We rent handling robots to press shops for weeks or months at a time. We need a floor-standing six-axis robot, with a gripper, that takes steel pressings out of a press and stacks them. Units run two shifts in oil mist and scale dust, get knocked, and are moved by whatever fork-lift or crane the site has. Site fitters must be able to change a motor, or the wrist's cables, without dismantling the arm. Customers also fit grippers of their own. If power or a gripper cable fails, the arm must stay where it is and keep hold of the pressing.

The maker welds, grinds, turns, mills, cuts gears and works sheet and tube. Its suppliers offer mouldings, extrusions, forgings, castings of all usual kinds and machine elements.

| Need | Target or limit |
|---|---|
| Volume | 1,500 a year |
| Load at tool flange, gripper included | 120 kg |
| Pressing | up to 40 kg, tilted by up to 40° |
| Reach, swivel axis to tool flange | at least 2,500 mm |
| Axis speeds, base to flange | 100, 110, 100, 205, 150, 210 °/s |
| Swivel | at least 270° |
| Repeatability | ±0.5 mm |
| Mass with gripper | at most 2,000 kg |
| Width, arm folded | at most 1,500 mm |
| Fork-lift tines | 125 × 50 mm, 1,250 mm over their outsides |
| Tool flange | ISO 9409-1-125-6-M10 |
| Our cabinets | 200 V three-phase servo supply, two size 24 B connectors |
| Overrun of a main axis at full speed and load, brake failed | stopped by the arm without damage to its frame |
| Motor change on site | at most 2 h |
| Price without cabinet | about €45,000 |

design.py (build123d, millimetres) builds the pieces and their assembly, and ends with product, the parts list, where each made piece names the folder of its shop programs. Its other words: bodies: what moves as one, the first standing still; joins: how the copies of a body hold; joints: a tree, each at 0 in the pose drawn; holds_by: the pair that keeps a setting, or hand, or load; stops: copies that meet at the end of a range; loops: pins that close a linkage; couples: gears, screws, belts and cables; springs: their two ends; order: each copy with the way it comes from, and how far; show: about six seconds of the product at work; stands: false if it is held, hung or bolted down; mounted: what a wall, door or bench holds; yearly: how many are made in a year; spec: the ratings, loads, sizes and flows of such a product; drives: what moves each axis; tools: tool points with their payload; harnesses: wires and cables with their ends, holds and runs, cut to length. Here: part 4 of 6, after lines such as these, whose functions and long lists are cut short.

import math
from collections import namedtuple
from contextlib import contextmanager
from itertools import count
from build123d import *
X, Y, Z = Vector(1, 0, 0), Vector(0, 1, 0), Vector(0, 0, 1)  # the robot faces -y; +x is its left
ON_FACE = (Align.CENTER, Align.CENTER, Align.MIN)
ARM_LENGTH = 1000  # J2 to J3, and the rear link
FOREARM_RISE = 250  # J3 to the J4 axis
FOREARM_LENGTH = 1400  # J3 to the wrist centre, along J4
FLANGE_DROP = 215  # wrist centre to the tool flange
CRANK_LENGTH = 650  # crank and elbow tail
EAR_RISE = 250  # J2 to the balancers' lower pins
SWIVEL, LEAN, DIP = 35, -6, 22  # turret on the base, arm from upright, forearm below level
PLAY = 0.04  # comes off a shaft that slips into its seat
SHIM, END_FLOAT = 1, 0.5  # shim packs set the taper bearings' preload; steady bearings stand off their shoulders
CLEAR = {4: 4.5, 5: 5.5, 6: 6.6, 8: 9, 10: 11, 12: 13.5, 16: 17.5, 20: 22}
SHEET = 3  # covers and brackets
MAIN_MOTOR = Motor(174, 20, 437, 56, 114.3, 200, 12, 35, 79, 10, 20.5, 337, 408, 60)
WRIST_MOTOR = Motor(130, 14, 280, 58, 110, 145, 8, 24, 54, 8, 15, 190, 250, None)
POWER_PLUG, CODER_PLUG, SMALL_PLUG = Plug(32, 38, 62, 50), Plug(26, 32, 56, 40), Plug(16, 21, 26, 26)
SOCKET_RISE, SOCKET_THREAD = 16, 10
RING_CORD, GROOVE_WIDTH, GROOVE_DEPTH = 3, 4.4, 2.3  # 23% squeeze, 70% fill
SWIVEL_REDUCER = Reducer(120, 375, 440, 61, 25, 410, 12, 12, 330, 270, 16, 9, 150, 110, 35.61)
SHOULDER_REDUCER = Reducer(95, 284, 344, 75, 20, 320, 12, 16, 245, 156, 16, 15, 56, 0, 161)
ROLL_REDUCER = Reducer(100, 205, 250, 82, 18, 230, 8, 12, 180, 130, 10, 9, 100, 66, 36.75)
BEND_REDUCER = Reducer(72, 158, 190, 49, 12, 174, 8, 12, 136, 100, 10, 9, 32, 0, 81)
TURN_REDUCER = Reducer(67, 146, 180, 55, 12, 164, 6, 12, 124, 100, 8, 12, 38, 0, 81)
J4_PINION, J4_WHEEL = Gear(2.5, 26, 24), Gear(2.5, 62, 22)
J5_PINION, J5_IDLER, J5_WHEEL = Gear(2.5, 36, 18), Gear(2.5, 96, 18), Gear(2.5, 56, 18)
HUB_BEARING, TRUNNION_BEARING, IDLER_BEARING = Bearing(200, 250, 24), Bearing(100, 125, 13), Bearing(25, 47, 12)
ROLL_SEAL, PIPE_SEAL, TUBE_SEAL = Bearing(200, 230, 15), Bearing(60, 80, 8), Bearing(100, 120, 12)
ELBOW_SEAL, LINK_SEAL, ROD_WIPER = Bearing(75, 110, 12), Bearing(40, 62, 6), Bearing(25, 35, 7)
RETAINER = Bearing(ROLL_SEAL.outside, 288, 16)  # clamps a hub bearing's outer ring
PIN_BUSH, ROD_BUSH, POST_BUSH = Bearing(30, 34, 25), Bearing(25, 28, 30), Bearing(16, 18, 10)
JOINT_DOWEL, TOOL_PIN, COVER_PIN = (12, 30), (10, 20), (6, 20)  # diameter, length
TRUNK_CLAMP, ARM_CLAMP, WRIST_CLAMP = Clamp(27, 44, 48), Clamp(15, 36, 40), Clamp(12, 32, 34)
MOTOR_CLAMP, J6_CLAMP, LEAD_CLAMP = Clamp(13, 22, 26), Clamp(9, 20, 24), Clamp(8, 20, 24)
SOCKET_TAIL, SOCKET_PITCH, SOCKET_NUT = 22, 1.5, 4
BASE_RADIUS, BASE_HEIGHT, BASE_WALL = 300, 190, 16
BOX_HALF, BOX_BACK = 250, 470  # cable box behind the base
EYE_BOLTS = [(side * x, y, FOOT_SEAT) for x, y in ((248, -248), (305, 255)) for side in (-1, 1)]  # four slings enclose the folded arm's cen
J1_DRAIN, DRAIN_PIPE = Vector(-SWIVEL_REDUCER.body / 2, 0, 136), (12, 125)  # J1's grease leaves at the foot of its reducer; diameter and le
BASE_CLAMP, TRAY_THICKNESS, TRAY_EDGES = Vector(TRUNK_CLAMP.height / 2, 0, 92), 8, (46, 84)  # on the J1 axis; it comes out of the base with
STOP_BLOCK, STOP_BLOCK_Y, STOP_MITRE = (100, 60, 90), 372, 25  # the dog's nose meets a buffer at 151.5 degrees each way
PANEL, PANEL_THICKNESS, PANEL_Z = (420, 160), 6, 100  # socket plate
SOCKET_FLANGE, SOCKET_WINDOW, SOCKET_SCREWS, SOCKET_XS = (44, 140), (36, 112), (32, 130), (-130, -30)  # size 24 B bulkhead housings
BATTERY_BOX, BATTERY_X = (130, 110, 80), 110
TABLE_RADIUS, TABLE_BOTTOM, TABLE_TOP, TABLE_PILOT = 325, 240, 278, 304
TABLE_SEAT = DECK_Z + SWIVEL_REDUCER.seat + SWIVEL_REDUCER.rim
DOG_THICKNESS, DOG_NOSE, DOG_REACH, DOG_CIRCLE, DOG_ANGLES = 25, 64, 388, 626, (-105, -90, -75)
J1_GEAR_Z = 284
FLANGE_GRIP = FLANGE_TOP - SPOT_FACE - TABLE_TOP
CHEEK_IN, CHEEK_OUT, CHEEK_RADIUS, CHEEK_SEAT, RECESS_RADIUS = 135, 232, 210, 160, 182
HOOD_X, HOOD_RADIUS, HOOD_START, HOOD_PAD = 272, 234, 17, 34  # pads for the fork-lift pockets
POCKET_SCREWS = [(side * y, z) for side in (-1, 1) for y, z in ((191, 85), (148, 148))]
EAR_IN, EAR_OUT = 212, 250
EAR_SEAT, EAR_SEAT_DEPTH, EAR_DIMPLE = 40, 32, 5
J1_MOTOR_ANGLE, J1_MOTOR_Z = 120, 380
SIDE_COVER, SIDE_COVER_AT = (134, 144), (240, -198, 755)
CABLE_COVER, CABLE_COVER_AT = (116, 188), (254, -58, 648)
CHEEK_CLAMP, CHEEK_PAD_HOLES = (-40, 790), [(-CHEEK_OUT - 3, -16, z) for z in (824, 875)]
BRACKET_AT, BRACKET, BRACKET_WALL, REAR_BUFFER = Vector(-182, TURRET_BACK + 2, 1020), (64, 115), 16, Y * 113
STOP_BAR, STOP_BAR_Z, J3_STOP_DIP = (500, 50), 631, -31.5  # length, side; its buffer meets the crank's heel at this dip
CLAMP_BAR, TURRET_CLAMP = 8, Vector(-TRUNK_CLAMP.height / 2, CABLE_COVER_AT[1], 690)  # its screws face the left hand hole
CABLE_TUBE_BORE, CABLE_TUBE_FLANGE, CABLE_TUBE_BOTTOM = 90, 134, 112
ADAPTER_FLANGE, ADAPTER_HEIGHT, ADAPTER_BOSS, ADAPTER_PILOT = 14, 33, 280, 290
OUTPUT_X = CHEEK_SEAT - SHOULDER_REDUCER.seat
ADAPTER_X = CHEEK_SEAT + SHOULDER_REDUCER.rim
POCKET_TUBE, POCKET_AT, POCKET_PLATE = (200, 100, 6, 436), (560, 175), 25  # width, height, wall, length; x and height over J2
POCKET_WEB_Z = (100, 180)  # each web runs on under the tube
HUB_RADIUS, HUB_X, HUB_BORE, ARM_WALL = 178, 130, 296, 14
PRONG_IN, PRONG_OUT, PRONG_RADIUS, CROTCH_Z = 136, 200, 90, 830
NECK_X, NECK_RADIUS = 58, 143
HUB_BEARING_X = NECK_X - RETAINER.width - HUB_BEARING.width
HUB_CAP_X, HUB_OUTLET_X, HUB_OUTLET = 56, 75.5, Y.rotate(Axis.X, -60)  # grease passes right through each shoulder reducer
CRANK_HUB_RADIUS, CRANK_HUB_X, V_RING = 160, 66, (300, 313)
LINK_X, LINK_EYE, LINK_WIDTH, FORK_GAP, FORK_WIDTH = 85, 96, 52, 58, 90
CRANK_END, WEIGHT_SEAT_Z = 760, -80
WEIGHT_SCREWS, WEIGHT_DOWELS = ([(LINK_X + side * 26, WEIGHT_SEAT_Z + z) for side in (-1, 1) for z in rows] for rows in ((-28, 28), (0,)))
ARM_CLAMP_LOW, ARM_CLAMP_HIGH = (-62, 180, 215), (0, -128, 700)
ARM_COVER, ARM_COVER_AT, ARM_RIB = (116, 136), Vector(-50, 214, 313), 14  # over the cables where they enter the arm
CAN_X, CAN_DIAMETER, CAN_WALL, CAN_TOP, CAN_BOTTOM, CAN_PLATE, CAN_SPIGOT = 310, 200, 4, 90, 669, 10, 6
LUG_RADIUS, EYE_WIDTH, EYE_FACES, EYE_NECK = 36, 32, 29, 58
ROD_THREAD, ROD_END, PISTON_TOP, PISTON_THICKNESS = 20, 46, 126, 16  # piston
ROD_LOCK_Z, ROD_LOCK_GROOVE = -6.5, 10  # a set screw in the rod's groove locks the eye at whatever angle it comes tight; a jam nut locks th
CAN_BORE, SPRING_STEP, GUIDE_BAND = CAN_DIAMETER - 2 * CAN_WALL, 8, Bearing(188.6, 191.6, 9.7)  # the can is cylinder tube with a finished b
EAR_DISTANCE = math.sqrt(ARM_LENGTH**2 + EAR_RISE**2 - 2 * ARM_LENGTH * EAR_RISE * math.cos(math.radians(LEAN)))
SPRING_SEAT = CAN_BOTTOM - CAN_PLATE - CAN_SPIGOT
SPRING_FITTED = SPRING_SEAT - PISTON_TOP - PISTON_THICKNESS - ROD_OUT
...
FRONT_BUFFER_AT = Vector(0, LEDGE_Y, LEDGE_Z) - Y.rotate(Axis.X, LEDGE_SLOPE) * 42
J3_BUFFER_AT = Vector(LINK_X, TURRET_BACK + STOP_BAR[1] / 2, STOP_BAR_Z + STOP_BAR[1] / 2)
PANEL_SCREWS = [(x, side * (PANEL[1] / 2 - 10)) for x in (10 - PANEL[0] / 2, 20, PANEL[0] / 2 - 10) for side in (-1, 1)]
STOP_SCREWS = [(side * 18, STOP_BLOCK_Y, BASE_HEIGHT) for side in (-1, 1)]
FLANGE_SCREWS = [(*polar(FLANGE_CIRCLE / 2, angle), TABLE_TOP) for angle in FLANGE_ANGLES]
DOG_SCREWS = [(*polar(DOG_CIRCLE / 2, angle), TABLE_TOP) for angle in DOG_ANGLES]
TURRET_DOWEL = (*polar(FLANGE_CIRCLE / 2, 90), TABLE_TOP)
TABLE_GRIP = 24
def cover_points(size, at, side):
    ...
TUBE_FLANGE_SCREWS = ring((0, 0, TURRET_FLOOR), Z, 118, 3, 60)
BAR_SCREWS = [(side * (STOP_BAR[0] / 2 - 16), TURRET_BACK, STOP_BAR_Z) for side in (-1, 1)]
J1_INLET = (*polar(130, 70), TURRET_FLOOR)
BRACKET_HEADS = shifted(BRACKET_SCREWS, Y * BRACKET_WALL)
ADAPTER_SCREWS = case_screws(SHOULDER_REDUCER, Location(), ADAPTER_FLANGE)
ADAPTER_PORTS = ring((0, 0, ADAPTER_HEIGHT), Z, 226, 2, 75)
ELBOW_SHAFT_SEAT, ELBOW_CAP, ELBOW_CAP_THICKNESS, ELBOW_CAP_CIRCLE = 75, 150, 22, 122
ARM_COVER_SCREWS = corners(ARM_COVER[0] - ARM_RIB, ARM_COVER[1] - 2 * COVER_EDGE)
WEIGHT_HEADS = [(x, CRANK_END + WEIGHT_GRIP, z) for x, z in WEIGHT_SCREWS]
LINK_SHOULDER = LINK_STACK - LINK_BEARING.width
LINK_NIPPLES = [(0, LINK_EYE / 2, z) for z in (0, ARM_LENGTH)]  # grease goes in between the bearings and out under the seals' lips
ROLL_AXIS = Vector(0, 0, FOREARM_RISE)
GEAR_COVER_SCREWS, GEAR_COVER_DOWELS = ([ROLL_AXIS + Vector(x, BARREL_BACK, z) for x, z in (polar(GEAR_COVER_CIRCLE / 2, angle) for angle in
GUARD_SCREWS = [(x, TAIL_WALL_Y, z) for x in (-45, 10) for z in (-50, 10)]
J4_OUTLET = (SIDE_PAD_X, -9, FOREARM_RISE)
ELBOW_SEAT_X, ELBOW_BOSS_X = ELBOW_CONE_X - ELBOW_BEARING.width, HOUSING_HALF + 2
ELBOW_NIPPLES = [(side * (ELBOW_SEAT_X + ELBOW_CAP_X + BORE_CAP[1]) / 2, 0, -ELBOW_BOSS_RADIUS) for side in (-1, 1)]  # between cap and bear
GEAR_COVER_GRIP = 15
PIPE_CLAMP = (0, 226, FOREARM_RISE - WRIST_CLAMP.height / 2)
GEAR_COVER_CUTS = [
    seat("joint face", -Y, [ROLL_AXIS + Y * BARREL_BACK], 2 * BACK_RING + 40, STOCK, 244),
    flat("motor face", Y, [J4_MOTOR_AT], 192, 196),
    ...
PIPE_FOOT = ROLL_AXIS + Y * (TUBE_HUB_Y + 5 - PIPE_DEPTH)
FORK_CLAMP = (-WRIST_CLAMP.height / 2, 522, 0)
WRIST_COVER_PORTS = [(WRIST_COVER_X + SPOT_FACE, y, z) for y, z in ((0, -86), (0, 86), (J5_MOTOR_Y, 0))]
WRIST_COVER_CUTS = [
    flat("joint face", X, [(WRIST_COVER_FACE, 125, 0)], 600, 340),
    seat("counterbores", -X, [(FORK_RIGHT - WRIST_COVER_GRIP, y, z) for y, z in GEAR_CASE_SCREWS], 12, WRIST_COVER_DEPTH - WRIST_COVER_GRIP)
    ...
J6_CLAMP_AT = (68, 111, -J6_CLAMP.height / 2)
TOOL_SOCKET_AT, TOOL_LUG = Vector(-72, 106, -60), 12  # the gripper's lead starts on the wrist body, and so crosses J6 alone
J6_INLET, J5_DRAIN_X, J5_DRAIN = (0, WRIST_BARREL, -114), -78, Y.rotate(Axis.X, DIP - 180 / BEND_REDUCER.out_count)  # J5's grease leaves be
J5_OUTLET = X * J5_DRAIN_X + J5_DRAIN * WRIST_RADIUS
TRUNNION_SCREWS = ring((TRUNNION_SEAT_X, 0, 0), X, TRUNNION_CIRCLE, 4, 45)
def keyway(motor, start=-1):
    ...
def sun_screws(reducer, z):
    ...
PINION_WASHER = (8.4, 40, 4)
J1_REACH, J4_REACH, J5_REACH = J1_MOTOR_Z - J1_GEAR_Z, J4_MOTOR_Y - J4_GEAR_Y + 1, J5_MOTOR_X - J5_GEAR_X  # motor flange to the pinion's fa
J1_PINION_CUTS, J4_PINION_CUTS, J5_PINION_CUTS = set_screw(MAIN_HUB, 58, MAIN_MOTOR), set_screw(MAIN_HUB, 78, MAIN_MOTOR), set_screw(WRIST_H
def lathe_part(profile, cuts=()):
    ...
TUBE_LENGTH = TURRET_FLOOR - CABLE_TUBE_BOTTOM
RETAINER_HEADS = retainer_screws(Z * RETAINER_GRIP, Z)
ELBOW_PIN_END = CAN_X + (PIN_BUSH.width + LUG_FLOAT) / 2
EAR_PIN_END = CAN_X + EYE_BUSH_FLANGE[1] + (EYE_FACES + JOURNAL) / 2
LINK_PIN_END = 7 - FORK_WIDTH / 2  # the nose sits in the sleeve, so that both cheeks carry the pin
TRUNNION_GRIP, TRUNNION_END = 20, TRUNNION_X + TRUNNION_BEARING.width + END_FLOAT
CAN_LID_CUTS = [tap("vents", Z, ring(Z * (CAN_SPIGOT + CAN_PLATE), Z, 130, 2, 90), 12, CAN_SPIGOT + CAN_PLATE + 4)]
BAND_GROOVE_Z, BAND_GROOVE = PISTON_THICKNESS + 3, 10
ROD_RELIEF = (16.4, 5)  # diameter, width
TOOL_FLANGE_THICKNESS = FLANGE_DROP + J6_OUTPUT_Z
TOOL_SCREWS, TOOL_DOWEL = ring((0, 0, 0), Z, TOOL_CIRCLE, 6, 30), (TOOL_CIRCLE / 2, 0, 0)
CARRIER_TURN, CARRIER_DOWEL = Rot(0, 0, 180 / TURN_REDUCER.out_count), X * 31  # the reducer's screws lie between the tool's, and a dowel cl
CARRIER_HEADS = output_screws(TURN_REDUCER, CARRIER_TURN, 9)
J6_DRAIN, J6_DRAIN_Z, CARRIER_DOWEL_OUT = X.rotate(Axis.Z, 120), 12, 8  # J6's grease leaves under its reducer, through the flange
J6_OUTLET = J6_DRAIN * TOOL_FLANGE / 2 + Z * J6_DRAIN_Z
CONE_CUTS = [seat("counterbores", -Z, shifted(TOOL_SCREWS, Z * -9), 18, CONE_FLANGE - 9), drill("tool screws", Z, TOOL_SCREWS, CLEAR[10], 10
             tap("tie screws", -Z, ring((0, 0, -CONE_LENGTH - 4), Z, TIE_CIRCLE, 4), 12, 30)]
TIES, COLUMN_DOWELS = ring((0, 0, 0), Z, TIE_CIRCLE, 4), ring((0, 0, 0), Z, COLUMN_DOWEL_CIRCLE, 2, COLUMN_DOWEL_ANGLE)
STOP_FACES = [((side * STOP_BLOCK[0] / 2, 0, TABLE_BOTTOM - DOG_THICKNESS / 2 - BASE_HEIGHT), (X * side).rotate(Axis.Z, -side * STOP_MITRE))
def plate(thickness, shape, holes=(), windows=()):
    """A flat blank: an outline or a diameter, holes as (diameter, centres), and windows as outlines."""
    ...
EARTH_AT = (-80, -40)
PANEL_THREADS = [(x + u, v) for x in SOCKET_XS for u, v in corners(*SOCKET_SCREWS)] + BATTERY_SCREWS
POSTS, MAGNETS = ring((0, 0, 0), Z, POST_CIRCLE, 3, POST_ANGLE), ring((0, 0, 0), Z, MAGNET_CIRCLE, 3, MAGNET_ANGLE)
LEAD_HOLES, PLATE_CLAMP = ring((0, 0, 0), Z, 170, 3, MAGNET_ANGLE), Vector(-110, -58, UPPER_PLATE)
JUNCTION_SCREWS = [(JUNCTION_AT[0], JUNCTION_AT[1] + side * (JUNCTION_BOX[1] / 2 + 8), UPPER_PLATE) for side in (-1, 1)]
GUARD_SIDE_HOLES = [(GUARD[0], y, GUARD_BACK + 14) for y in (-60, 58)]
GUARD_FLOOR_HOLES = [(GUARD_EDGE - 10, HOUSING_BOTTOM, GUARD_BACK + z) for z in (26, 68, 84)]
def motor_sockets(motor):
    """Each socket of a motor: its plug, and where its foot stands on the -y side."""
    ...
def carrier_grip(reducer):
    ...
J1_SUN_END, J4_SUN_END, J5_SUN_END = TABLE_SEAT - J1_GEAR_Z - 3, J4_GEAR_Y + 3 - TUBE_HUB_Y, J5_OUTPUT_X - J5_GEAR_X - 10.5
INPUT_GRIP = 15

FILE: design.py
INPUT_SHAFTS = {SHOULDER_REDUCER: (MAIN_MOTOR, ADAPTER_X + ADAPTER_HEIGHT - OUTPUT_X - MAIN_MOTOR.shaft_length), TURN_REDUCER: (WRIST_MOTOR, J6_MOTOR_Z - J6_OUTPUT_Z - WRIST_MOTOR.shaft_length)}
SUN_CUTS = {SWIVEL_REDUCER: [tap("wheel", -Z, sun_screws(SWIVEL_REDUCER, J1_SUN_END), 6, 15)], ROLL_REDUCER: [tap("wheel", Z, sun_screws(ROLL_REDUCER, J4_SUN_END), 6, 15)],
            BEND_REDUCER: [tap("end screw", Z, [(0, 0, J5_SUN_END)], 8, 18)]}


def make_reducer_input(reducer):
    """J1, J4 and J5 have a sun in its own bearing; the others have an input gear that is screwed onto the motor's shaft."""
    r = reducer
    bearing = [(r.sun - PLAY, 20), (r.sun + 10, 36)]
    with BuildPart() as sun:
        if r == SWIVEL_REDUCER:
            add(turned(stepped([*bearing, (r.sun - PLAY, r.length)], [(r.hollow, r.length - TUBE_SEAL.width), (TUBE_SEAL.outside, r.length)], start=J1_SUN_END)))
        elif r == ROLL_REDUCER:
            add(turned(stepped([*bearing, (r.sun - PLAY, J4_SUN_END)], [(r.hollow, J4_SUN_END)], start=8)))
        elif r == BEND_REDUCER:
            add(turned(stepped([*bearing, (r.sun - PLAY, J5_SUN_END - 20.5), (WRIST_MOTOR.shaft - 0.02, J5_SUN_END)], start=6)))
            add(slab("x", 0, WRIST_MOTOR.key_top, oblong(-4, 4, J5_SUN_END - 19.5, J5_SUN_END - 1.5, 3.9)))
        else:
            motor, floor = INPUT_SHAFTS[r]
            end = floor + motor.shaft_length - 10
            add(turned(stepped([(r.sun, end)], [(15, floor - INPUT_GRIP), (CLEAR[8], floor), (motor.shaft, end)], start=10)))
            add(keyway(motor, floor), mode=Mode.SUBTRACT)
        machine(SUN_CUTS.get(r, []))
    return sun.part


def make_taper_cup(b):
    """The outer ring of a taper roller bearing, its back on z = 0."""
    race = lambda z: (z - b.apex) * math.tan(math.radians(b.angle)) + PLAY
    return turned([(race(0), 0), (b.outside / 2, 0, 1.5), (b.outside / 2, b.cup), (race(b.cup), b.cup)])


def make_taper_cone(b):
    """The inner ring with its rollers and cage."""
    half, lean = math.radians(b.angle - b.lean), math.radians(b.lean)
    front, low, high = (b.width - share * b.cone for share in (1, 0.87, 0.19))
    race = lambda z: (z - b.apex) * math.tan(lean - half) + 0.05
    cage = lambda z: (b.bore + b.outside) / 4 + 0.2 * b.roller + (z - (low + high) / 2) * math.tan(lean)
    first, last, rib = low - 0.07 * b.cone, high + 0.07 * b.cone, 0.12 * b.roller
    with BuildPart() as cone:
        add(turned([(cage(first) - rib, first), (cage(first), first), (cage(last), last), (cage(last) - rib, last)]))
        with Locations(*[Rot(0, 0, 360 * k / b.rollers) * Pos(0, 0, b.apex) * Rot(0, b.lean, 0) * Pos(0, 0, b.reach) for k in range(b.rollers)]):
            Cone((b.reach - (high - low) / 2) * math.tan(half), (b.reach + (high - low) / 2) * math.tan(half), high - low)
        add(turned([(b.bore / 2, front), (race(low) + rib, front), (race(low) + rib, low), (race(low), low), (race(high), high), (race(high) + 3 * rib, high),
                    (race(high) + 3 * rib, b.width), (b.bore / 2, b.width, 1.5)]))
    return cone.part


def ball_track(bearing):
    """The radius of a thin bearing's ball circle, and the size of its balls."""
    return (bearing.bore + bearing.outside) / 4, (bearing.outside - bearing.bore) / 4


def make_thin_ring(bearing, outer):
    track, ball = ball_track(bearing)
    inside, outside = (2 * track + 0.6 * ball, bearing.outside) if outer else (bearing.bore, 2 * track - 0.6 * ball)
    with BuildPart() as race:
        add(turned(stepped([(outside, bearing.width)], [(inside, bearing.width)], edge=0.04 * bearing.width)))
        with Locations((0, 0, bearing.width / 2)):
            Torus(track, ball / 2 + PLAY, mode=Mode.SUBTRACT)
        if outer:  # a seal on each face
            add([turned(oblong(track - 0.3 * ball + 0.1, track + 0.5 * ball, share * bearing.width, (share + 0.06) * bearing.width)) for share in (0.05, 0.89)])
    return race.part


def make_balls(bearing):
    track, ball = ball_track(bearing)
    with BuildPart() as balls:
        add(turned(oblong(track - 0.175 * ball, track + 0.175 * ball, bearing.width / 2 - 0.2 * ball, bearing.width / 2 + 0.6 * ball)))
        with Locations((0, 0, bearing.width / 2)), PolarLocations(track, int(3.7 * track / ball)):
            Sphere(ball / 2)
    return balls.part


def make_seal(seal):
    inside, outside, width = seal.bore / 2, seal.outside / 2, seal.width
    return turned([(inside + 1, 0), (outside, 0), (outside, width), (outside - 2, width), (outside - 2, 2.5), (inside + 3, 2.5), (inside + 3, width - 1), (inside, width - 1), (inside, width - 3)])


def make_end_cap(diameter, width):
    return lathe_part(stepped([(diameter, width)], [(0, 1.5), (diameter - 4, width)]))


def make_o_ring(bore):
    with BuildPart() as part:
        Torus((bore + RING_CORD) / 2, RING_CORD / 2)
    return part.part


def make_v_ring():
    """As moulded: the body is stretched onto its seat, and the lip is pressed back by 1.2."""
    inside, outside, width = V_RING[0] / 2 - 2, V_RING[1] / 2, CRANK_HUB_X - NECK_X
    return turned([(inside, 3), (outside - 2.5, -1.2), (outside, -1.2), (outside, width), (inside, width)])


def make_clamp(clamp):
    """A two-part block clamp on z = 0; the bundle runs along y."""
    with BuildPart() as part:
        Box(clamp.span + 14, 24 if clamp.bore > 15 else 20, clamp.height, align=ON_FACE)
        fillet(part.edges().filter_by(Axis.Z), 4)
        with Locations(*clamp_screws(clamp, (0, 0, 0), Z)):
            Hole(CLEAR[6] / 2)
        add(drum((0, 0, clamp.height / 2), Y, clamp.bore / 2, -20, 20), mode=Mode.SUBTRACT)
    return part.part


def make_socket(size):
    """Its shoulder lies on z = 0; the wires are sealed into its tail."""
    with BuildPart() as body:
        add(turned(stepped([(size.thread, 0), (size.barrel, SOCKET_RISE)], [(0, SOCKET_RISE - SOCKET_THREAD), (size.barrel - 3, SOCKET_RISE)], start=-SOCKET_TAIL)))
        with BuildSketch():
            RegularPolygon(size.flats / 2, 6, major_radius=False)
        extrude(amount=3)
    return body.part


def make_socket_nut(size):
    with BuildPart() as nut:
        with BuildSketch():
            RegularPolygon(size.flats / 2, 6, major_radius=False)
            Circle(size.thread / 2, mode=Mode.SUBTRACT)
        extrude(amount=SOCKET_NUT)
    return nut.part


def make_straight_plug(size):
    return lathe_part(stepped([(size.barrel + 6, 10), (size.barrel + 3, size.plug, size.barrel - 4)], [(size.barrel, 0), (0, size.plug)], start=-SOCKET_THREAD, edge=1))


def make_base_socket():
    with BuildPart() as housing:
        add(plate(4, centred(*SOCKET_FLANGE, 4), [(CLEAR[4], corners(*SOCKET_SCREWS))]))
        add(slab("z", -16, 29, centred(SOCKET_WINDOW[0] - 1, SOCKET_WINDOW[1] - 1, 4)))
        add(slab("z", 12, 29, centred(SOCKET_WINDOW[0] - 7, SOCKET_WINDOW[1] - 7, 2)), mode=Mode.SUBTRACT)
    return housing.part


def make_battery_box():
    width, height, depth = BATTERY_BOX
    with BuildPart() as box:
        add(plate(4, centred(width, height, 5), [(CLEAR[4], corners(width - 14, height - 14))]))
        add(slab("z", 12 - depth, 12, centred(width - 30, height - 20, 6), 2))
    return box.part


def make_junction_box():
    width, depth, height = JUNCTION_BOX
    with BuildPart() as box:
        add(plate(4, centred(24, depth + 30, 6), [(CLEAR[6], shifted(JUNCTION_SCREWS, -Vector(JUNCTION_AT)))]))
        add(slab("z", 0, height, centred(width, depth, 6), 2))
        add(slab("z", height / 2, height / 2 + 4, centred(width + 3, depth + 3, 7)))
        add(drum((0, 0, 0), -Z, 11.5, 0, JUNCTION_GLAND, 2))  # three-way gland, through the plate
    return box.part


def make_magnet():
    diameter, height = MAGNET
    with BuildPart() as magnet:
        add(turned([(0, -height), (28, -height), (28, 1 - height), (50, 1 - height), (50, -height), (diameter / 2, -height, 5), (diameter / 2, 0, 4), (0, 0)]))
        machine([tap("stem screw", Z, [(0, 0, 0)], 12, 22)])
    return magnet.part


# ================================================================ assembly
BASE, TURRET = Rot(0, 0, -SWIVEL), Location()
ARM, CRANK = Pos(SHOULDER) * Rot(LEAN, 0, 0), Pos(SHOULDER) * Rot(DIP, 0, 0)
ELBOW, EAR = (ARM * Pos(0, 0, ARM_LENGTH)).position, SHOULDER + Z * EAR_RISE
FOREARM = Pos(ELBOW) * Rot(DIP, 0, 0)
LINK = CRANK * Pos(LINK_X, CRANK_LENGTH, 0) * Rot(LEAN - DIP, 0, 0)
FORK = FOREARM * Pos(0, -FOREARM_LENGTH, FOREARM_RISE)
WRIST = Pos(FORK.position)
TOOL = WRIST * Pos(0, 0, -FLANGE_DROP)
CAN_TILT = Rot(math.degrees(math.atan2(EAR.Y - ELBOW.Y, ELBOW.Z - EAR.Z)), 0, 0)
SIDES = {"right": -1, "left": 1}
PLACES, BODIES, JOINS, SCREWS, STEPS = {}, {"base": []}, [], {}, [[]]


def point(frame, at=(0, 0, 0)):
    return (frame * Pos(Vector(at))).position


def way(frame, direction):
    return point(frame, direction) - frame.position


def on(frame, at, direction, spin=0):
    return frame * facing(at, direction).location * Rot(0, 0, spin)


def copy(piece, body, place):
    PLACES.setdefault(piece, []).append(place)
    BODIES.setdefault(body, []).append(f"{piece}-{len(PLACES[piece])}")
    return BODIES[body][-1]


def step(copies, source=None, travel=0):
    STEPS[-1].append({"put": copies, **({"from": source, "travel": travel} if travel else {})})


def put(piece, body, place, source=None, travel=0, **joins):
    """Fits one copy, which comes from the direction source; press="Base-1" and the like join it."""
    name = copy(piece, body, place)
    step([name], source, travel)
    JOINS.extend([name, other, kind] for kind, other in joins.items())
    return name


def bolt(d, length, body, frame, heads, direction=Z, sunk=2, singly=False):
    """Cap screws of class 12.9, set with a medium thread locker that also seals them."""
    SCREWS[f"Screw M{d}x{length}"] = (d, length)
    screws = [copy(f"Screw M{d}x{length}", body, on(frame, Vector(at), direction)) for at in heads]
    for together in [[screw] for screw in screws] if singly else [screws]:
        step(together, way(frame, direction), length + sunk)
    return screws


@contextmanager
def aside(name, source, travel, **more):
    """A sub-assembly that is built on the bench and then fitted as one."""
    STEPS.append([])
    yield
    steps = STEPS.pop()
    STEPS[-1] += [{"group": name, "steps": steps}, {"put": ["@" + name], **(more or {"from": source, "travel": travel})}]


def fit_bearing(name, outer_body, inner_body, place, source, travel, housing=None, shaft=None):
    """A bearing is pressed into its housing by the outer ring. Its shaft slides in afterwards. Shims are chosen dry;
    then a shaft that is named is set in medium retaining compound, so that a reversing load doesn't fret it."""
    rings = [copy(name + " outer ring", outer_body, place), copy(name + " inner ring", inner_body, place)]
    step(rings + [copy(name + " balls", inner_body, place) for thin in ("Hub bearing", "Trunnion bearing") if name == thin], source, travel)
    JOINS.extend([fitted, other, kind] for fitted, other, kind in zip(rings, (housing, shaft), ("press", "glue")) if other)


def fit_o_ring(name, body, face):
    put(name + " O-ring", body, face * Pos(0, 0, RING_CORD / 2 - GROOVE_DEPTH), way(face, Z), 20)


def fit_plugs(body, *ports):
    """Taper plugs, set with thread sealant; an outlet's comes out while its room is greased."""
    for port in ports:
        put("Grease plug", body, port, way(port, Z), 10)


def fit_ports(body, inlet, *outlets):
    put("Grease nipple", body, inlet, way(inlet, Z), 10)
    fit_plugs(body, *outlets)


def fit_retainer(body, face, travel):
    """The casting is warmed for its hub bearing; when it has cooled, the retainer is bedded in flange sealant and drawn down crosswise."""
    place = face * Pos(0, 0, -RETAINER.width)
    name = put("Bearing retainer", body, place, way(face, Z), travel)
    bolt(6, 20, body, place, RETAINER_HEADS)
    return name


def fit_socket(piece, body, place, wall, side):
    """A bulkhead socket; its nut comes from the side."""
    name = put(piece, body, place, way(place, Z), 80)
    STEPS[-1].append({"put": [copy(f"Socket nut M{SOCKETS[piece].thread}", body, on(place, Z * -wall, -Z))], "path": [way(place, Z * (wall - SOCKET_TAIL - 3)), side * 150]})
    return name


REDUCERS, MOTORS, SPOUTS, CLAMPS = {}, {}, {}, {}


def fit_reducer(axis, name, parts, source, travel):
    """parts: the body and the place of the case, of the output and, where it comes in the reducer, of the input."""
    REDUCERS[axis] = [copy(f"{name} reducer {part}", body, place) for part, (body, place) in zip(("case", "output", "input"), parts)]
    step(REDUCERS[axis][:], source, travel)


def fit_motor(axis, motor, body, place, spouts, travel, spin=0, pinion=None, direct=None, **path):
    """A motor with its O-ring, its pinion or its reducer's input gear, screws and plugs; spouts turns each plug from the flange's direction."""
    name, shaft, out, rotor = "Main motor" if motor == MAIN_MOTOR else "Wrist motor", place * Rot(0, 0, spin), way(place, Z), axis + " rotor"
    if motor == MAIN_MOTOR:  # a wrist motor is bedded in flange sealant
        fit_o_ring("Motor", body, place)
    MOTORS[axis] = [copy(name, body, place), copy(name + " rotor", rotor, shaft), copy(name + " brake", body, place), copy(name + " encoder", body, place)]
    with aside(axis + " motor", out, travel, **path):
        step(MOTORS[axis])
        if pinion:
            piece, reach, cuts = pinion
            put(piece, rotor, shaft * Pos(0, 0, -reach), -out, motor.shaft_length)
            put("Set screw", rotor, on(shaft, (motor.key_top + 8, 0, cuts[0].at[0].Z - reach), X), way(shaft, X), 15)
            if motor == MAIN_MOTOR:
                washer = on(shaft, Z * (-motor.shaft_length - 1), -Z)
                put("Pinion washer", rotor, washer, -out, 45)
                bolt(8, 20, rotor, washer, [Z * PINION_WASHER[2]], sunk=40)
        else:
            piece, reducer = direct
            REDUCERS[axis].append(put(piece, rotor, shaft * Pos(0, 0, -motor.shaft_length - INPUT_SHAFTS[reducer][1]), -out, motor.shaft_length))
            bolt(8, 30, rotor, shaft, [Z * (-motor.shaft_length - INPUT_GRIP)], -Z, sunk=40)
    bolt(motor.bolt, 30 if motor == WRIST_MOTOR else 40 if pinion else 35, body, place, motor_screws(motor, (0, 0, motor.flange), Z), sunk=motor.length if axis == "J4" else 2, singly=axis in ("J1", "J4"))
    for role, (plug, foot), turn in zip(("power", "coder", "brake"), motor_sockets(motor), spouts):
        mouth = place * Plane(foot - Y * SOCKET_RISE, x_dir=-Z, z_dir=-Y).location * Rot(0, 0, turn)
        drawn = put(PLUGS[plug], body, mouth, way(mouth, Z), SOCKET_THREAD + 2)
        SPOUTS[axis, role] = (MOTORS[axis][3 if role == "coder" else 0], drawn, point(mouth, (plug.spout, 0, plug.rise)), way(mouth, X))


def fit_clamp(key, clamp, body, place, length, sunk=2, way_out=()):
    name = copy(CLAMP_NAMES[clamp], body, place)
    CLAMPS[key] = {"by": name, "at": point(place, Z * clamp.height / 2), "along": way(place, Y)}
    STEPS[-1].append({"put": [name], "path": [way(place, Z * 20), *way_out]} if way_out else {"put": [name], "from": way(place, Z), "travel": 20})
    bolt(6, length, body, place, clamp_screws(clamp, Z * clamp.height, Z), sunk=sunk)


def fit_dowels(body, frame, points, direction, holder, spin=0):
    """A pilot or a round dowel places the piece; the last pin is a diamond one, which only clocks it."""
    for (piece, sunk), at in zip([("Joint dowel", JOINT_DOWEL[1] / 2)] * (len(points) - 1) + [("Joint diamond pin", 0)], points):
        put(piece, body, on(frame, at - direction * sunk, direction, spin), way(frame, direction), 20, press=holder)

def fit_link_pin(body, holder, frame):
    place, out = on(frame, (LINK_X, CRANK_LENGTH, 0), X), X
    put("Link pin", body, place, out, 95, press=holder)
    with aside(body + " sleeve", -out, 30):
        put("Link sleeve", body, place)
        put("Link shim", body, place * Pos(0, 0, LINK_PIN_END - SHIM), out, 25)
    bolt(12, 25, body, place, [Z * -FORK_WIDTH / 2], -Z)


PLUGS = {POWER_PLUG: "Power plug", CODER_PLUG: "Encoder plug", SMALL_PLUG: "Small plug"}
STRAIGHT_PLUGS = {"Power socket": "Wrist power plug", "Signal socket": "Signal plug", "Tool socket": "Tool plug"}
CLAMP_NAMES = {TRUNK_CLAMP: "Trunk clamp", ARM_CLAMP: "Arm clamp", WRIST_CLAMP: "Wrist clamp", MOTOR_CLAMP: "Motor clamp", J6_CLAMP: "J6 clamp", LEAD_CLAMP: "Lead clamp"}

# base and J1
put("Base", "base", BASE)
for at in EYE_BOLTS:
    put("Lifting eye", "base", BASE * Pos(at) * Rot(0, 0, math.copysign(45, -at[0] * at[1])), Z, 35)
put("Stop block", "base", BASE * Pos(0, STOP_BLOCK_Y, BASE_HEIGHT), Z, 30)
bolt(16, 120, "base", BASE, shifted(STOP_SCREWS, Z * STOP_BLOCK[2]))
for at, out in STOP_FACES:
    put("Swivel buffer", "base", on(PLACES["Stop block"][0], at, out), way(BASE, out), 15)
with aside("J1 reducer", Z, 150):
    fit_reducer("J1", "Swivel", [("base", BASE * J1_PLACE), ("turret", J1_PLACE), ("J1 sun", J1_PLACE)], None, 0)
    put("Tube seal", "J1 sun", Pos(0, 0, TABLE_SEAT - SWIVEL_REDUCER.length), -Z, 20, press=REDUCERS["J1"][2])
bolt(12, 50, "base", BASE, case_screws(SWIVEL_REDUCER, J1_PLACE, SWIVEL_REDUCER.seat))
put("Drain pipe", "base", on(BASE, J1_DRAIN, -X), way(BASE, -X), DRAIN_PIPE[1] + 5)
fit_plugs("base", on(BASE, J1_DRAIN - X * DRAIN_PIPE[1], -X))
with aside("table", Z, 60):
    put("Table", "turret", TURRET)
    fit_o_ring("Table", "turret", J1_PLACE)
    fit_o_ring("Turret", "turret", Pos(0, 0, TABLE_TOP))
    put("Stop dog", "turret", Pos(0, 0, TABLE_BOTTOM - DOG_THICKNESS), -Z, 20)
    bolt(12, 60, "turret", TURRET, DOG_SCREWS)
    fit_dowels("turret", TURRET, [Vector(TURRET_DOWEL)], Z, "Table-1", spin=90)
bolt(16, 50, "turret", TURRET, output_screws(SWIVEL_REDUCER, J1_PLACE, -TABLE_GRIP))
put("J1 wheel", "J1 sun", Pos(0, 0, J1_GEAR_Z), Z, 20)
bolt(6, 25, "J1 sun", Pos(0, 0, J1_GEAR_Z), sun_screws(SWIVEL_REDUCER, 16))
put("Turret", "turret", TURRET, Z, 60)
bolt(16, 50, "turret", TURRET, shifted(FLANGE_SCREWS, Z * FLANGE_GRIP), singly=True)
put("Cable tube", "turret", Pos(0, 0, CABLE_TUBE_BOTTOM), Z, TUBE_LENGTH + 5)  # on flange sealant
bolt(6, 20, "turret", TURRET, shifted(TUBE_FLANGE_SCREWS, Z * 6))
fit_ports("turret", Pos(J1_INLET))
with aside("stop bar", Y, 120):
    put("Stop bar", "turret", Pos(0, J3_BUFFER_AT.Y, STOP_BAR_Z))
    put("Clamp bar", "turret", on(TURRET, TURRET_CLAMP - X * CLAMP_BAR, X), -Y, 20, weld="Stop bar-1")  # MAG fillets
    put("Crash buffer", "turret", Pos(J3_BUFFER_AT), Z, 15)
bolt(16, 75, "turret", TURRET, shifted(BAR_SCREWS, Y * STOP_BAR[1]), Y)
fit_motor("J1", MAIN_MOTOR, "turret", Pos(J1_MOTOR_AT) * Rot(0, 0, -90), (60, 60, 180), 110, J1_MOTOR_ANGLE + 90, ("J1 pinion", J1_REACH, J1_PINION_CUTS), path=[Z * 105, Y * 400])
put("Buffer", "turret", on(TURRET, FRONT_BUFFER_AT, LEDGE_UP), LEDGE_UP, 35)
put("Buffer bracket", "turret", Pos(BRACKET_AT), Y, 20)
bolt(16, 40, "turret", Pos(BRACKET_AT), BRACKET_HEADS, Y, sunk=100)
put("Buffer", "turret", Pos(BRACKET_AT + REAR_BUFFER), Z, 35)

# shoulder
with aside("arm and crank", Z, 500):
    put("Lower arm", "lower arm", ARM)
    fit_bearing("Hub bearing", "lower arm", "crank", on(ARM, X * HUB_BEARING_X, X), X, 110, "Lower arm-1", "Crank-1")
    fit_retainer("lower arm", on(ARM, X * NECK_X, X), 100)
    put("V-ring", "crank", on(CRANK, X * NECK_X, X), X, 80)
    put("Crank", "crank", CRANK, X, 200)
    for holder, body, frame, out, radius in (("Lower arm-1", "lower arm", ARM, -X, HUB_RADIUS), ("Crank-1", "crank", CRANK, X, CRANK_HUB_RADIUS)):
        put("Bore cap", body, on(frame, out * HUB_CAP_X, out), out, 80, press=holder)
        put("Hub plug", body, on(frame, out * HUB_OUTLET_X + HUB_OUTLET * radius, HUB_OUTLET), way(frame, HUB_OUTLET), 15)
for axis, side, place, body, frame in (("J2", -1, J2_PLACE, "lower arm", ARM), ("J3", 1, J3_PLACE, "crank", CRANK)):
    out, adapter = X * side, on(Pos(SHOULDER), X * side * ADAPTER_X, X * side)
    motor = adapter * Pos(0, 0, ADAPTER_HEIGHT) * Rot(0, 0, 90 - 90 * side)
    fit_o_ring("Hub", body, frame * place)
    fit_reducer(axis, "Shoulder", [("turret", Pos(SHOULDER) * place), (body, frame * place)], out, 200)
    bolt(16, 110, body, frame * place, output_screws(SHOULDER_REDUCER, Location(), carrier_grip(SHOULDER_REDUCER)))
    with aside(axis + " adapter", out, 110):
        put("Motor adapter", "turret", adapter)
        fit_o_ring("Adapter", "turret", on(adapter, (0, 0, 0), -Z))
    bolt(12, 55, "turret", adapter, ADAPTER_SCREWS)
    fit_ports("turret", *[adapter * Pos(at) for at in ADAPTER_PORTS])
    fit_motor(axis, MAIN_MOTOR, "turret", motor, (side * 15, side * 45, side * 150), 130, direct=("Shoulder reducer input", SHOULDER_REDUCER))

# elbow and J4
AHEAD = way(FOREARM, -Y)
with aside("elbow", way(ARM, Z), 300):
    put("Elbow housing", "elbow housing", FOREARM)
    for k, (side, nipple) in enumerate(zip(SIDES.values(), ELBOW_NIPPLES), 1):
        put("Bore cap", "elbow housing", on(FOREARM, X * side * ELBOW_CAP_X, X * side), X * side, 70, press="Elbow housing-1")
        fit_bearing("Elbow bearing", "elbow housing", "lower arm", on(FOREARM, X * side * ELBOW_SEAT_X, X * side), X * side, 45, "Elbow housing-1", f"Elbow shaft-{k}")
        put("Elbow seal", "elbow housing", on(FOREARM, X * side * (ELBOW_BOSS_X - ELBOW_SEAL.width), X * side), X * side, 20, press="Elbow housing-1")  # lip outward
        fit_ports("elbow housing", on(FOREARM, nipple, -Z))
for hand, side in SIDES.items():
    shaft = on(ARM, Z * ARM_LENGTH, X * side)
    with aside(hand + " elbow shaft", X * side, 110):
        put("Elbow shaft", "lower arm", shaft)
        put("Elbow shim", "lower arm", shaft * Pos(0, 0, ELBOW_CONE_X), X * -side, 30)  # 0.4 thicker than takes out the play: the prongs spring, and stay tight under the balancers' pull
    bolt(10, 35, "lower arm", ARM, ring((side * (PRONG_OUT + 11), 0, ARM_LENGTH), X * side, ELBOW_CAP_CIRCLE, 6), X * side)
with aside("link", None, 0, path=[way(CRANK, Z * 30), way(CRANK, Y * 200)]):
    put("Rear link", "link", LINK)
    for (x, y, z), body, pin in zip(LINK_NIPPLES, ("crank", "elbow housing"), ("Link pin-1", "Link pin-2")):
        for side in (-1, 1):
            fit_bearing("Link bearing", "link", body, on(LINK, (side * LINK_SHOULDER, 0, z), X * side), X * side, 30, "Rear link-1", pin)
            put("Link seal", "link", on(LINK, (side * (LINK_WIDTH / 2 - LINK_SEAL.width), 0, z), X * side), X * side, 10, press="Rear link-1")  # lip outward
        fit_ports("link", on(LINK, (x, y, z), Y))
fit_link_pin("crank", "Crank-1", CRANK)
fit_link_pin("elbow housing", "Elbow housing-1", FOREARM)
fit_dowels("crank", CRANK, [Vector(x, CRANK_END, z) for x, z in WEIGHT_DOWELS], Y, "Crank-1")
put("Counterweight", "crank", CRANK, way(CRANK, Y), 330)
bolt(16, 90, "crank", CRANK, WEIGHT_HEADS, Y)
fit_bearing("Hub bearing", "elbow housing", "forearm", on(FOREARM, ROLL_AXIS + Y * ROLL_BEARING_Y, -Y), AHEAD, 60, "Elbow housing-1", "Wear sleeve-1")
ROLL_RETAINER = fit_retainer("elbow housing", on(FOREARM, ROLL_AXIS + Y * BARREL_FRONT, -Y), 30)
put("Forearm seal", "elbow housing", on(FOREARM, ROLL_AXIS + Y * (BARREL_FRONT + 0.5), Y), AHEAD, 30, press=ROLL_RETAINER)
with aside("forearm", AHEAD, 360):
    put("Forearm tube", "forearm", FOREARM)
    put("Wear sleeve", "forearm", on(FOREARM, ROLL_AXIS + Y * TUBE_ROOT, Y), -AHEAD, 170, press="Forearm tube-1")
    put("Cable guide", "forearm", on(FOREARM, PIPE_FOOT, -Y), -AHEAD, 70)
    put("Cable pipe", "forearm", on(FOREARM, PIPE_FOOT, Y), -AHEAD, 40, press="Forearm tube-1")
fit_reducer("J4", "Roll", [("elbow housing", FOREARM * J4_PLACE), ("forearm", FOREARM * J4_PLACE), ("J4 sun", FOREARM * J4_PLACE * Rot(0, 0, 90))], -AHEAD, 190)
bolt(8, 35, "elbow housing", FOREARM, case_screws(ROLL_REDUCER, J4_PLACE, ROLL_REDUCER.length), Y)
bolt(10, 110, "forearm", FOREARM, output_screws(ROLL_REDUCER, J4_PLACE, carrier_grip(ROLL_REDUCER)), Y)
J4_WHEEL_PLACE = on(FOREARM, ROLL_AXIS + Y * J4_GEAR_Y, Y, 90)
put("J4 wheel", "J4 sun", J4_WHEEL_PLACE, -AHEAD, 70)
bolt(6, 25, "J4 sun", J4_WHEEL_PLACE, sun_screws(ROLL_REDUCER, 16))
for piece, sunk, at in zip(("Cover dowel", "Cover diamond pin"), (COVER_PIN[1] / 2, 0), GEAR_COVER_DOWELS):
    put(piece, "elbow housing", on(FOREARM, at - Y * sunk, Y), -AHEAD, 15, press="Elbow housing-1")
with aside("gear cover", -AHEAD, 90):  # on flange sealant
    put("Gear cover", "elbow housing", FOREARM)
    put("Pipe seal", "elbow housing", on(FOREARM, ROLL_AXIS + Y * (GEAR_COVER_BACK - 3), -Y), AHEAD, 70, press="Gear cover-1")
bolt(8, 30, "elbow housing", FOREARM, shifted(GEAR_COVER_SCREWS, Y * GEAR_COVER_GRIP), Y)
fit_ports("elbow housing", on(FOREARM, GEAR_COVER_CUTS[-1].at[0], Y), on(FOREARM, J4_OUTLET, X))
fit_motor("J4", MAIN_MOTOR, "elbow housing", on(FOREARM, J4_MOTOR_AT, Y, 90), (50, 80, 180), 130, 180 + 180 / J4_PINION.teeth, ("J4 pinion", J4_REACH, J4_PINION_CUTS))
GUARD_PLACE = on(FOREARM, Y * (TAIL_WALL_Y + SHEET), -Y)
put("Motor guard", "elbow housing", GUARD_PLACE, way(FOREARM, -X), 200)
bolt(6, 12, "elbow housing", FOREARM, shifted(GUARD_SCREWS, Y * SHEET), Y)
put("Guard cover", "elbow housing", GUARD_PLACE, -AHEAD, 160)
bolt(4, 8, "elbow housing", GUARD_PLACE, GUARD_SIDE_HOLES, -X)
bolt(4, 8, "elbow housing", GUARD_PLACE, GUARD_FLOOR_HOLES, -Y)
put("Top bracket", "elbow housing", FOREARM * Pos(0, 0, TOP_PAD_Z), way(FOREARM, Z), 80)
bolt(8, 16, "elbow housing", FOREARM, [(x, y, TOP_PAD_Z + SHEET) for x, y in TOP_SCREWS])

# wrist
fit_dowels("forearm", FORK, [Vector(TUBE_DOWEL_X, FORK_BACK, 0)], -Y, "Forearm tube-1")
put("Wrist fork", "forearm", FORK, AHEAD, 20)
for x, z in TUBE_SCREWS:
    washer = on(FORK, (x, FORK_BACK + TUBE_FLANGE[2], z), Y)
    put("Washer M16", "forearm", washer, -AHEAD, 10)
    bolt(16, 60, "forearm", washer, [Z * 3])
with aside("wrist", AHEAD, 320):
    put("Wrist body", "wrist", WRIST)
    fit_o_ring("Bend", "wrist", WRIST * J5_PLACE)
    fit_o_ring("Turn", "wrist", on(WRIST, Z * WRIST_BOTTOM, -Z))
    fit_ports("wrist", on(WRIST, J6_INLET, Y), on(WRIST, J5_OUTLET, J5_DRAIN))
    TOOL_SOCKET = on(WRIST, TOOL_SOCKET_AT, -Z)
    fit_socket("Tool socket", "wrist", TOOL_SOCKET, TOOL_LUG, Y)
    fit_reducer("J6", "Turn", [("wrist", WRIST * J6_PLACE), ("flange", WRIST * J6_PLACE * CARRIER_TURN)], -Z, 60)
    bolt(6, 25, "wrist", WRIST, case_screws(TURN_REDUCER, J6_PLACE, TURN_REDUCER.seat), -Z)
    put("Tool dowel", "flange", WRIST * J6_PLACE * CARRIER_TURN * Pos(CARRIER_DOWEL - Z * CARRIER_DOWEL_OUT), -Z, 15, press=REDUCERS["J6"][1])
    with aside("tool flange", -Z, 20):
        put("Tool flange", "flange", TOOL)
        fit_o_ring("Flange", "flange", TOOL * Pos(0, 0, TOOL_FLANGE_THICKNESS))
        fit_plugs("flange", on(TOOL, J6_OUTLET, J6_DRAIN))
    bolt(8, 25, "flange", TOOL, CARRIER_HEADS, -Z)
    fit_motor("J6", WRIST_MOTOR, "wrist", WRIST * Pos(0, 0, J6_MOTOR_Z) * Rot(0, 0, 180), (-60, -60), 120, direct=("Turn reducer input", TURN_REDUCER))
fit_reducer("J5", "Bend", [(body, FORK * J5_PLACE) for body in ("forearm", "wrist", "J5 sun")], -X, 100)  # on flange sealant
bolt(8, 30, "forearm", FORK, case_screws(BEND_REDUCER, J5_PLACE, BEND_REDUCER.seat + BEND_REDUCER.rim), -X)
bolt(10, 80, "wrist", FORK, output_screws(BEND_REDUCER, J5_PLACE, carrier_grip(BEND_REDUCER)), -X)
fit_bearing("Trunnion bearing", "forearm", "wrist", on(FORK, X * TRUNNION_X, X), X, 60, "Wrist fork-1", "Trunnion-1")
put("Trunnion", "wrist", on(WRIST, (0, 0, 0), X), X, 70)
bolt(6, 30, "wrist", WRIST, shifted(TRUNNION_SCREWS, X * TRUNNION_GRIP), X)
J5_WHEEL_PLACE = on(FORK, X * J5_GEAR_X, X)
put("J5 wheel", "J5 sun", J5_WHEEL_PLACE, -X, 40)
put("Washer M8", "J5 sun", on(J5_WHEEL_PLACE, Z * 10, -Z), -X, 20)
bolt(8, 16, "J5 sun", J5_WHEEL_PLACE, [Z * 8], -Z)
with aside("idler", -X, 50):
    put("J5 idler", "J5 idler", on(FORK, (J5_GEAR_X, J5_IDLER_Y, 0), X, 180 / J5_IDLER.teeth))
    for k in (1, 0):
        fit_bearing("Idler bearing", "J5 idler", "forearm", on(FORK, (J5_GEAR_X + k * IDLER_BEARING.width, J5_IDLER_Y, 0), X), -X, 30, "J5 idler-1")
AXLE_PLACE = on(FORK, (FORK_RIGHT + 15, J5_IDLER_Y, 0), -X)
put("Idler axle", "forearm", AXLE_PLACE, -X, 50)
bolt(10, 50, "forearm", AXLE_PLACE, [Z * 31])
fit_motor("J5", WRIST_MOTOR, "forearm", on(FORK, J5_MOTOR_AT, X, 90), (0, -60), 360, -90, ("J5 pinion", J5_REACH, J5_PINION_CUTS))
put("Wrist gasket", "forearm", on(FORK, X * (FORK_RIGHT - (GASKET + GASKET_SET) / 2), X), -X, 40)
put("Wrist cover", "forearm", FORK, -X, 40)
bolt(6, 35, "forearm", FORK, WRIST_COVER_CUTS[1].at, -X)
fit_plugs("forearm", *[on(FORK, at, -X) for at in WRIST_COVER_PORTS])  # a nipple takes the rear one's place for greasing; the other two vent the gear room
with aside("plug plate", None, 0, path=[way(FOREARM, Z * -5), AHEAD * 25, way(FOREARM, Z * -130)]):
    put("Plug plate", "elbow housing", FOREARM)
    BULKHEAD = {name: fit_socket(piece, "elbow housing", on(FOREARM, (x, PLUG_PLATE_Y, z), -Y), SHEET, X) for name, (piece, x, z) in TAIL_SOCKETS.items()}
bolt(6, 16, "elbow housing", FOREARM, PLUG_PLATE_SCREWS, -Z)
TAIL_PLUGS = {name: copy(STRAIGHT_PLUGS[piece], "elbow housing", on(FOREARM, (x, PLUG_PLATE_Y - SOCKET_RISE, z), -Y)) for name, (piece, x, z) in TAIL_SOCKETS.items()}
STEPS[-1] += [{"put": [plug], "path": [AHEAD * (SOCKET_THREAD + 4), way(FOREARM, Z * -130)]} for plug in TAIL_PLUGS.values()]
BEFORE_WIRING = TAIL_PLUGS["tail tool"]

# The harnesses are drawn in now. The socket plate goes in with its end of them; then the clamps are shut from the base up, and the covers go on
PANEL_PLACE = BASE * Plane((0, BOX_BACK, PANEL_Z), x_dir=X, z_dir=Y).location
with aside("socket plate", way(BASE, Y), BOX_BACK + 50):  # its back and its seat are left bare, so that it earths the base
    put("Socket plate", "base", PANEL_PLACE)
    put("Cable tray", "base", on(BASE, BASE_CLAMP + X * TRAY_THICKNESS, -X), way(BASE, -Y), 20, weld="Socket plate-1")  # MAG fillets
    fit_clamp("base", TRUNK_CLAMP, "base", on(BASE, BASE_CLAMP, -X), 50)
    for x in SOCKET_XS:
        put("Base socket", "base", PANEL_PLACE * Pos(x, 0, PANEL_THICKNESS), way(BASE, Y), 30)
    put("Battery box", "base", PANEL_PLACE * Pos(BATTERY_X, 0, PANEL_THICKNESS), way(BASE, Y), 90)
    bolt(4, 8, "base", PANEL_PLACE, [(*at, PANEL_THICKNESS + 4) for at in PANEL_THREADS])
    put("Earth lock washer", "base", on(PANEL_PLACE, (*EARTH_AT, 0), -Z), way(BASE, -Y), 10)
    EARTH_SCREW, = bolt(5, 8, "base", PANEL_PLACE, [(*EARTH_AT, -1.2)], -Z)
bolt(6, 16, "base", PANEL_PLACE, [(*at, PANEL_THICKNESS) for at in PANEL_SCREWS])
fit_clamp("turret", TRUNK_CLAMP, "turret", on(TURRET, TURRET_CLAMP, X), 50)
for axis, side in (("J2", -1), ("J3", 1)):
    out = X * side
    for piece, size, at in (("Side cover", SIDE_COVER, SIDE_COVER_AT), ("Cable cover", CABLE_COVER, CABLE_COVER_AT)):
        put(piece, "turret", on(TURRET, (side * at[0], *at[1:]), out), out, 20)
        bolt(8, 16, "turret", TURRET, shifted(cover_points(size, at, side), out * SHEET), out)
    fit_clamp(axis, MOTOR_CLAMP, "turret", on(TURRET, (side * CHEEK_OUT, *CHEEK_CLAMP), out, 90), 35)
fit_clamp("arm foot", ARM_CLAMP, "lower arm", on(ARM, ARM_CLAMP_LOW, Y), 50)
fit_clamp("arm head", ARM_CLAMP, "lower arm", on(ARM, ARM_CLAMP_HIGH, Y), 50)
ARM_COVER_PLACE = on(ARM, ARM_COVER_AT, Y)
put("Arm cover", "lower arm", ARM_COVER_PLACE, way(ARM, Y), 20)
bolt(6, 16, "lower arm", ARM_COVER_PLACE, [(*at, SHEET) for at in ARM_COVER_SCREWS])
fit_clamp("tail", ARM_CLAMP, "elbow housing", on(FOREARM, TAIL_CLAMP, -Z), 50, sunk=62, way_out=[way(FOREARM, Y * 82), way(FOREARM, Z * -140)])
fit_clamp("pipe", WRIST_CLAMP, "elbow housing", FOREARM * Pos(PIPE_CLAMP), 45)
fit_clamp("fork", WRIST_CLAMP, "forearm", on(FORK, FORK_CLAMP, X, 90), 45)
fit_clamp("J6", J6_CLAMP, "wrist", WRIST * Pos(J6_CLAMP_AT), 30)
for piece, screws in (("Nose cover", NOSE_COVER_SCREWS), ("Motor cover", MOTOR_COVER_SCREWS)):  # on flange sealant
    put(piece, "forearm", on(FORK, X * FORK_LEFT, X), X, 20)
    bolt(6, 16, "forearm", FORK, [(FORK_LEFT + SHEET, y, z) for y, z in screws], X)

# balancers and fork-lift pockets
SPRINGS = []

for hand, side in SIDES.items():
    can, rod, out, up = hand + " can", hand + " rod", X * side, way(CAN_TILT, Z)
    top = Pos(ELBOW + out * CAN_X) * CAN_TILT
    shoulder = top * Pos(0, 0, EYE_NECK - EAR_DISTANCE)
    put("Ear pin", "turret", on(TURRET, EAR, out), out, 40, press="Turret-1")
    put("Ear set screw", "turret", on(TURRET, EAR + out * (EAR_OUT - EAR_SEAT_DEPTH / 2) + Y * (EAR_SEAT / 2 - EAR_DIMPLE + 19.85), Y), Y, 45)
    with aside(hand + " balancer", out, 130):
        tube = put("Can tube", can, top * Pos(0, 0, CAN_PLATE - CAN_BOTTOM))
        end = put("Can end", can, top * Pos(0, 0, -CAN_BOTTOM), -up, 40, weld=tube)  # MAG seam, ground flush
        put("Rod bush", can, top * Pos(0, 0, ROD_WIPER.width - CAN_BOTTOM), -up, 40, press=end)
        put("Rod wiper", can, on(top, Z * (ROD_WIPER.width - CAN_BOTTOM), -Z), -up, 15, press=end)
        for piece, foot, fitted in (("Outer spring", -SPRING_SEAT, SPRING_FITTED), ("Inner spring", SPRING_STEP - SPRING_SEAT, INNER_FITTED)):
            spring = put(piece, can, top * Pos(0, 0, foot), up, 600)
            SPRINGS.append({"copy": spring, "from": [can, point(top, Z * foot)], "to": [rod, point(top, Z * (foot + fitted))]})
        with aside(hand + " piston", up, 620):
            piston = shoulder * Pos(0, 0, ROD_LENGTH)
            put("Balancer rod", rod, shoulder)
            put("Piston", rod, piston, up, 50)
            put("Jam nut", rod, piston * Pos(0, 0, 2 * PISTON_THICKNESS), up, 20)  # both threads take a high-strength locker
            STEPS[-1].append({"put": [copy("Guide band", rod, piston * Pos(0, 0, BAND_GROOVE_Z))], "in_place": "wound"})
        eye = put("Rod eye", rod, shoulder * Pos(0, 0, -EYE_NECK), -up, 35)
        put("Rod set screw", rod, on(shoulder, (0, ROD_RELIEF[0] / 2 + 10, ROD_LOCK_Z), Y), way(CAN_TILT, Y), 12)  # it and the eye take a high-strength locker
        for face in (X, -X):
            put("Eye bush", rod, on(TURRET, EAR + out * CAN_X + face * EYE_FACES / 2, face), face, 20, press=eye)
        with aside(hand + " lid", up, 30):
            lid = put("Can lid", can, top * Pos(0, 0, -CAN_TOP - CAN_PLATE - CAN_SPIGOT) * Rot(0, 0, 90 - 90 * side))
            lug = put("Can lug", can, on(top, X * -PIN_BUSH.width / 2, X), up, 20, weld=lid)  # MAG fillet
        JOINS.append([lid, tube, "weld"])  # made with the rod drawn right out, so that the guide band stays cool
        put("Pin bush", can, on(top, X * -PIN_BUSH.width / 2, X), out, 40, press=lug)
        for at in CAN_LID_CUTS[0].at:
            put("Vent plug", can, PLACES["Can lid"][-1] * Pos(at), up, 15)
    for body, at in (("lower arm", ELBOW + out * ELBOW_PIN_END), ("turret", EAR + out * EAR_PIN_END)):
        put("Washer M12", body, on(TURRET, at, out), out, 10)
        bolt(12, 25, body, TURRET, [at + out * 3], out)
    with aside(hand + " pocket", out, 500):
        foot = put("Pocket foot", "turret", on(TURRET, SHOULDER + out * HOOD_X, out, 90 - 90 * side))
        webs = [put("Pocket web", "turret", Pos(SHOULDER) * Rot(0, 0, 90 - 90 * side) * on(TURRET, Y * y, -Y), out, 20, weld=foot) for y in (POCKET_TUBE[3] / 2, POCKET_PLATE - POCKET_TUBE[3] / 2)]  # MAG fillets
        JOINS.append([put("Pocket tube", "turret", Pos(SHOULDER + Vector(side * POCKET_AT[0], 0, POCKET_AT[1])), out, 20, weld=webs[0]), webs[1], "weld"])
    for y, z in POCKET_SCREWS:
        screw = bolt(12, 45, "turret", Pos(SHOULDER), [(side * (HOOD_X + POCKET_PLATE), y, z)], out)
        if z > POCKET_WEB_Z[0]:  # behind the tube: set in from above and driven with a ratchet
            STEPS[-1][-1] = {"put": screw, "path": [out * 130, Z * 150, out * 300]}

# gripper
UPPER, LOWER = TOOL * Pos(0, 0, -UPPER_PLATE_Z), TOOL * Pos(0, 0, -LOWER_PLATE_Z)
put("Tool dowel", "flange", TOOL * Pos(TOOL_DOWEL) * Pos(0, 0, -10), -Z, 15, press="Tool flange-1")
put("Gripper cone", "flange", TOOL, -Z, 20)
bolt(10, 20, "flange", TOOL, CONE_CUTS[0].at, -Z)
put("Gripper disc", "flange", TOOL * Pos(0, 0, -CONE_LENGTH - DISC_THICKNESS), -Z, 20)
with aside("column", -Z, 20):
    column = UPPER * Pos(0, 0, UPPER_PLATE)
    put("Gripper column", "flange", column)
    for z, source in ((RAM_GUIDE - PIN_BUSH.width, Z), (0, -Z)):
        put("Pin bush", "flange", column * Pos(0, 0, z), source, 125, press="Gripper column-1")
    for piece, sunk, at in zip(("Tool dowel", "Plate diamond pin"), (TOOL_PIN[1] / 2, 0), COLUMN_DOWELS):
        put(piece, "flange", on(column, at + Z * sunk, -Z, -COLUMN_DOWEL_ANGLE), -Z, 15, press="Gripper column-1")
with aside("upper plate", -Z, 120):
    put("Upper plate", "flange", UPPER)
    for at in POSTS:
        put("Post bush", "flange", UPPER * Pos(at), Z, 15, press="Upper plate-1")
    put("Junction box", "flange", UPPER * Pos(*JUNCTION_AT, UPPER_PLATE), Z, 20)
    bolt(6, 12, "flange", UPPER, shifted(JUNCTION_SCREWS, Z * 4))
bolt(12, 250, "flange", UPPER, TIES, -Z)
with aside("magnet plate", -Z, 150):
    put("Lower plate", "magnet plate", LOWER)
    put("Gripper ram", "magnet plate", LOWER * Pos(0, 0, LOWER_PLATE), Z, 10)
    bolt(16, 40, "magnet plate", LOWER, [(0, 0, 0)], -Z)
    for at in MAGNETS:
        put("Magnet stem", "magnet plate", LOWER * Pos(at - Z * STEM[1]), -Z, 10)
        put("Holding magnet", "magnet plate", LOWER * Pos(at - Z * STEM[1]), -Z, 10)
    bolt(12, 110, "magnet plate", LOWER, shifted(MAGNETS, Z * LOWER_PLATE))
    for at in shifted(POSTS, Z * LOWER_PLATE):
        put("Guide post", "magnet plate", LOWER * Pos(at), Z, 10)
        spring = put("Gripper spring", "magnet plate", LOWER * Pos(at), Z, 160)
        SPRINGS.append({"copy": spring, "from": ["magnet plate", point(LOWER, at)], "to": ["flange", point(LOWER, at + Z * PLATE_GAP)]})
    bolt(10, 30, "magnet plate", LOWER, POSTS, -Z)
for at in POSTS:
    put("Washer M8", "magnet plate", UPPER * Pos(at + Z * UPPER_PLATE), Z, 10)
bolt(8, 16, "magnet plate", UPPER, shifted(POSTS, Z * (UPPER_PLATE + 2)))
TOOL_MOUTH = TOOL_SOCKET * Pos(0, 0, SOCKET_RISE)
TOOL_PLUG = copy("Tool plug", "wrist", TOOL_MOUTH)
STEPS[-1].append({"put": [TOOL_PLUG], "path": [Z * -150, X * -300]})
fit_clamp("plate", LEAD_CLAMP, "flange", on(UPPER, PLATE_CLAMP, Z, 90), 30)


# ================================================================ wiring
# The controller stands in a cabinet of its own, with a breaker or fuse for each rail; its stop chain cuts the first two.
#   200 V 3~ from six servo amplifiers, power socket: J1 to J3 on 10 mm2 and J4 on 2.5 mm2, all on 40 A contacts, 80 A for half a second;
#       J5 and J6 on 1.5 mm2 and 10 A contacts, 29 A for half a second; each with its earth. Bundled, they bear all six rated currents at once
#   90 V DC from the brake relays, power socket: 0.4 A to each of the six brakes
#   24 V DC from a tool output fused at 5 A, power socket: 3.8 A through the tool socket and the junction box to the release coils
#       of three permanent magnets, which keep their load when the supply fails
#   5 V DC and serial data from the axis board, signal socket: 0.3 A to each of the six encoders; the screens end on the plugs' shells
#   6 V from the battery box and its fuse, through two splices and a pair of wires to each encoder: keeps their counts
RATED_AMPS = {"J1": 26.3, "J2": 26.6, "J3": 26.6, "J4": 11.7, "J5": 8.8, "J6": 7.2}  # at the drives' rated torques
SECTIONS = {"J1": 10, "J2": 10, "J3": 10, "J4": 2.5, "J5": 1.5, "J6": 1.5}
ENDS, WIRES, CABLES = {}, [], []  # from the base to J1, J2, J3, J4 and four sockets in the elbow's tail
WRIST_ENDS, WRIST_WIRES, WRIST_CABLES = {}, [], []  # from there to J5, J6 and the tool socket
POWER_POLES = (1, 2, 6, 3, 4, 5)  # U, V, W, earth and the brake in an M23 power insert, whose leading contact is the third
TAIL_PINS = {name: iter(POWER_POLES) if piece == "Power socket" else count(1) for name, (piece, x, z) in TAIL_SOCKETS.items()}
HEAVY_CONTACTS = {"amps": 40, "mm2": 10}
INWARD = way(PANEL_PLACE, -Z)


def led(frame, *points):
    return [point(frame, at) for at in points]


def sleeved(*via):
    return {"via": list(via), "cover": "sleeve"}


def wire(net, start, end, size, amps, through):
    """One conductor. On its way to the wrist it takes the next pin of a socket in the tail."""
    if end.split(".")[0] in WRIST_ENDS:
        pin = f"{through}.{next(TAIL_PINS[through])}"
        WRIST_WIRES.append([net, pin, end, size + " PTFE flex", amps])
        end = pin
    WIRES.append([net, start, end, size + " PTFE flex", amps])
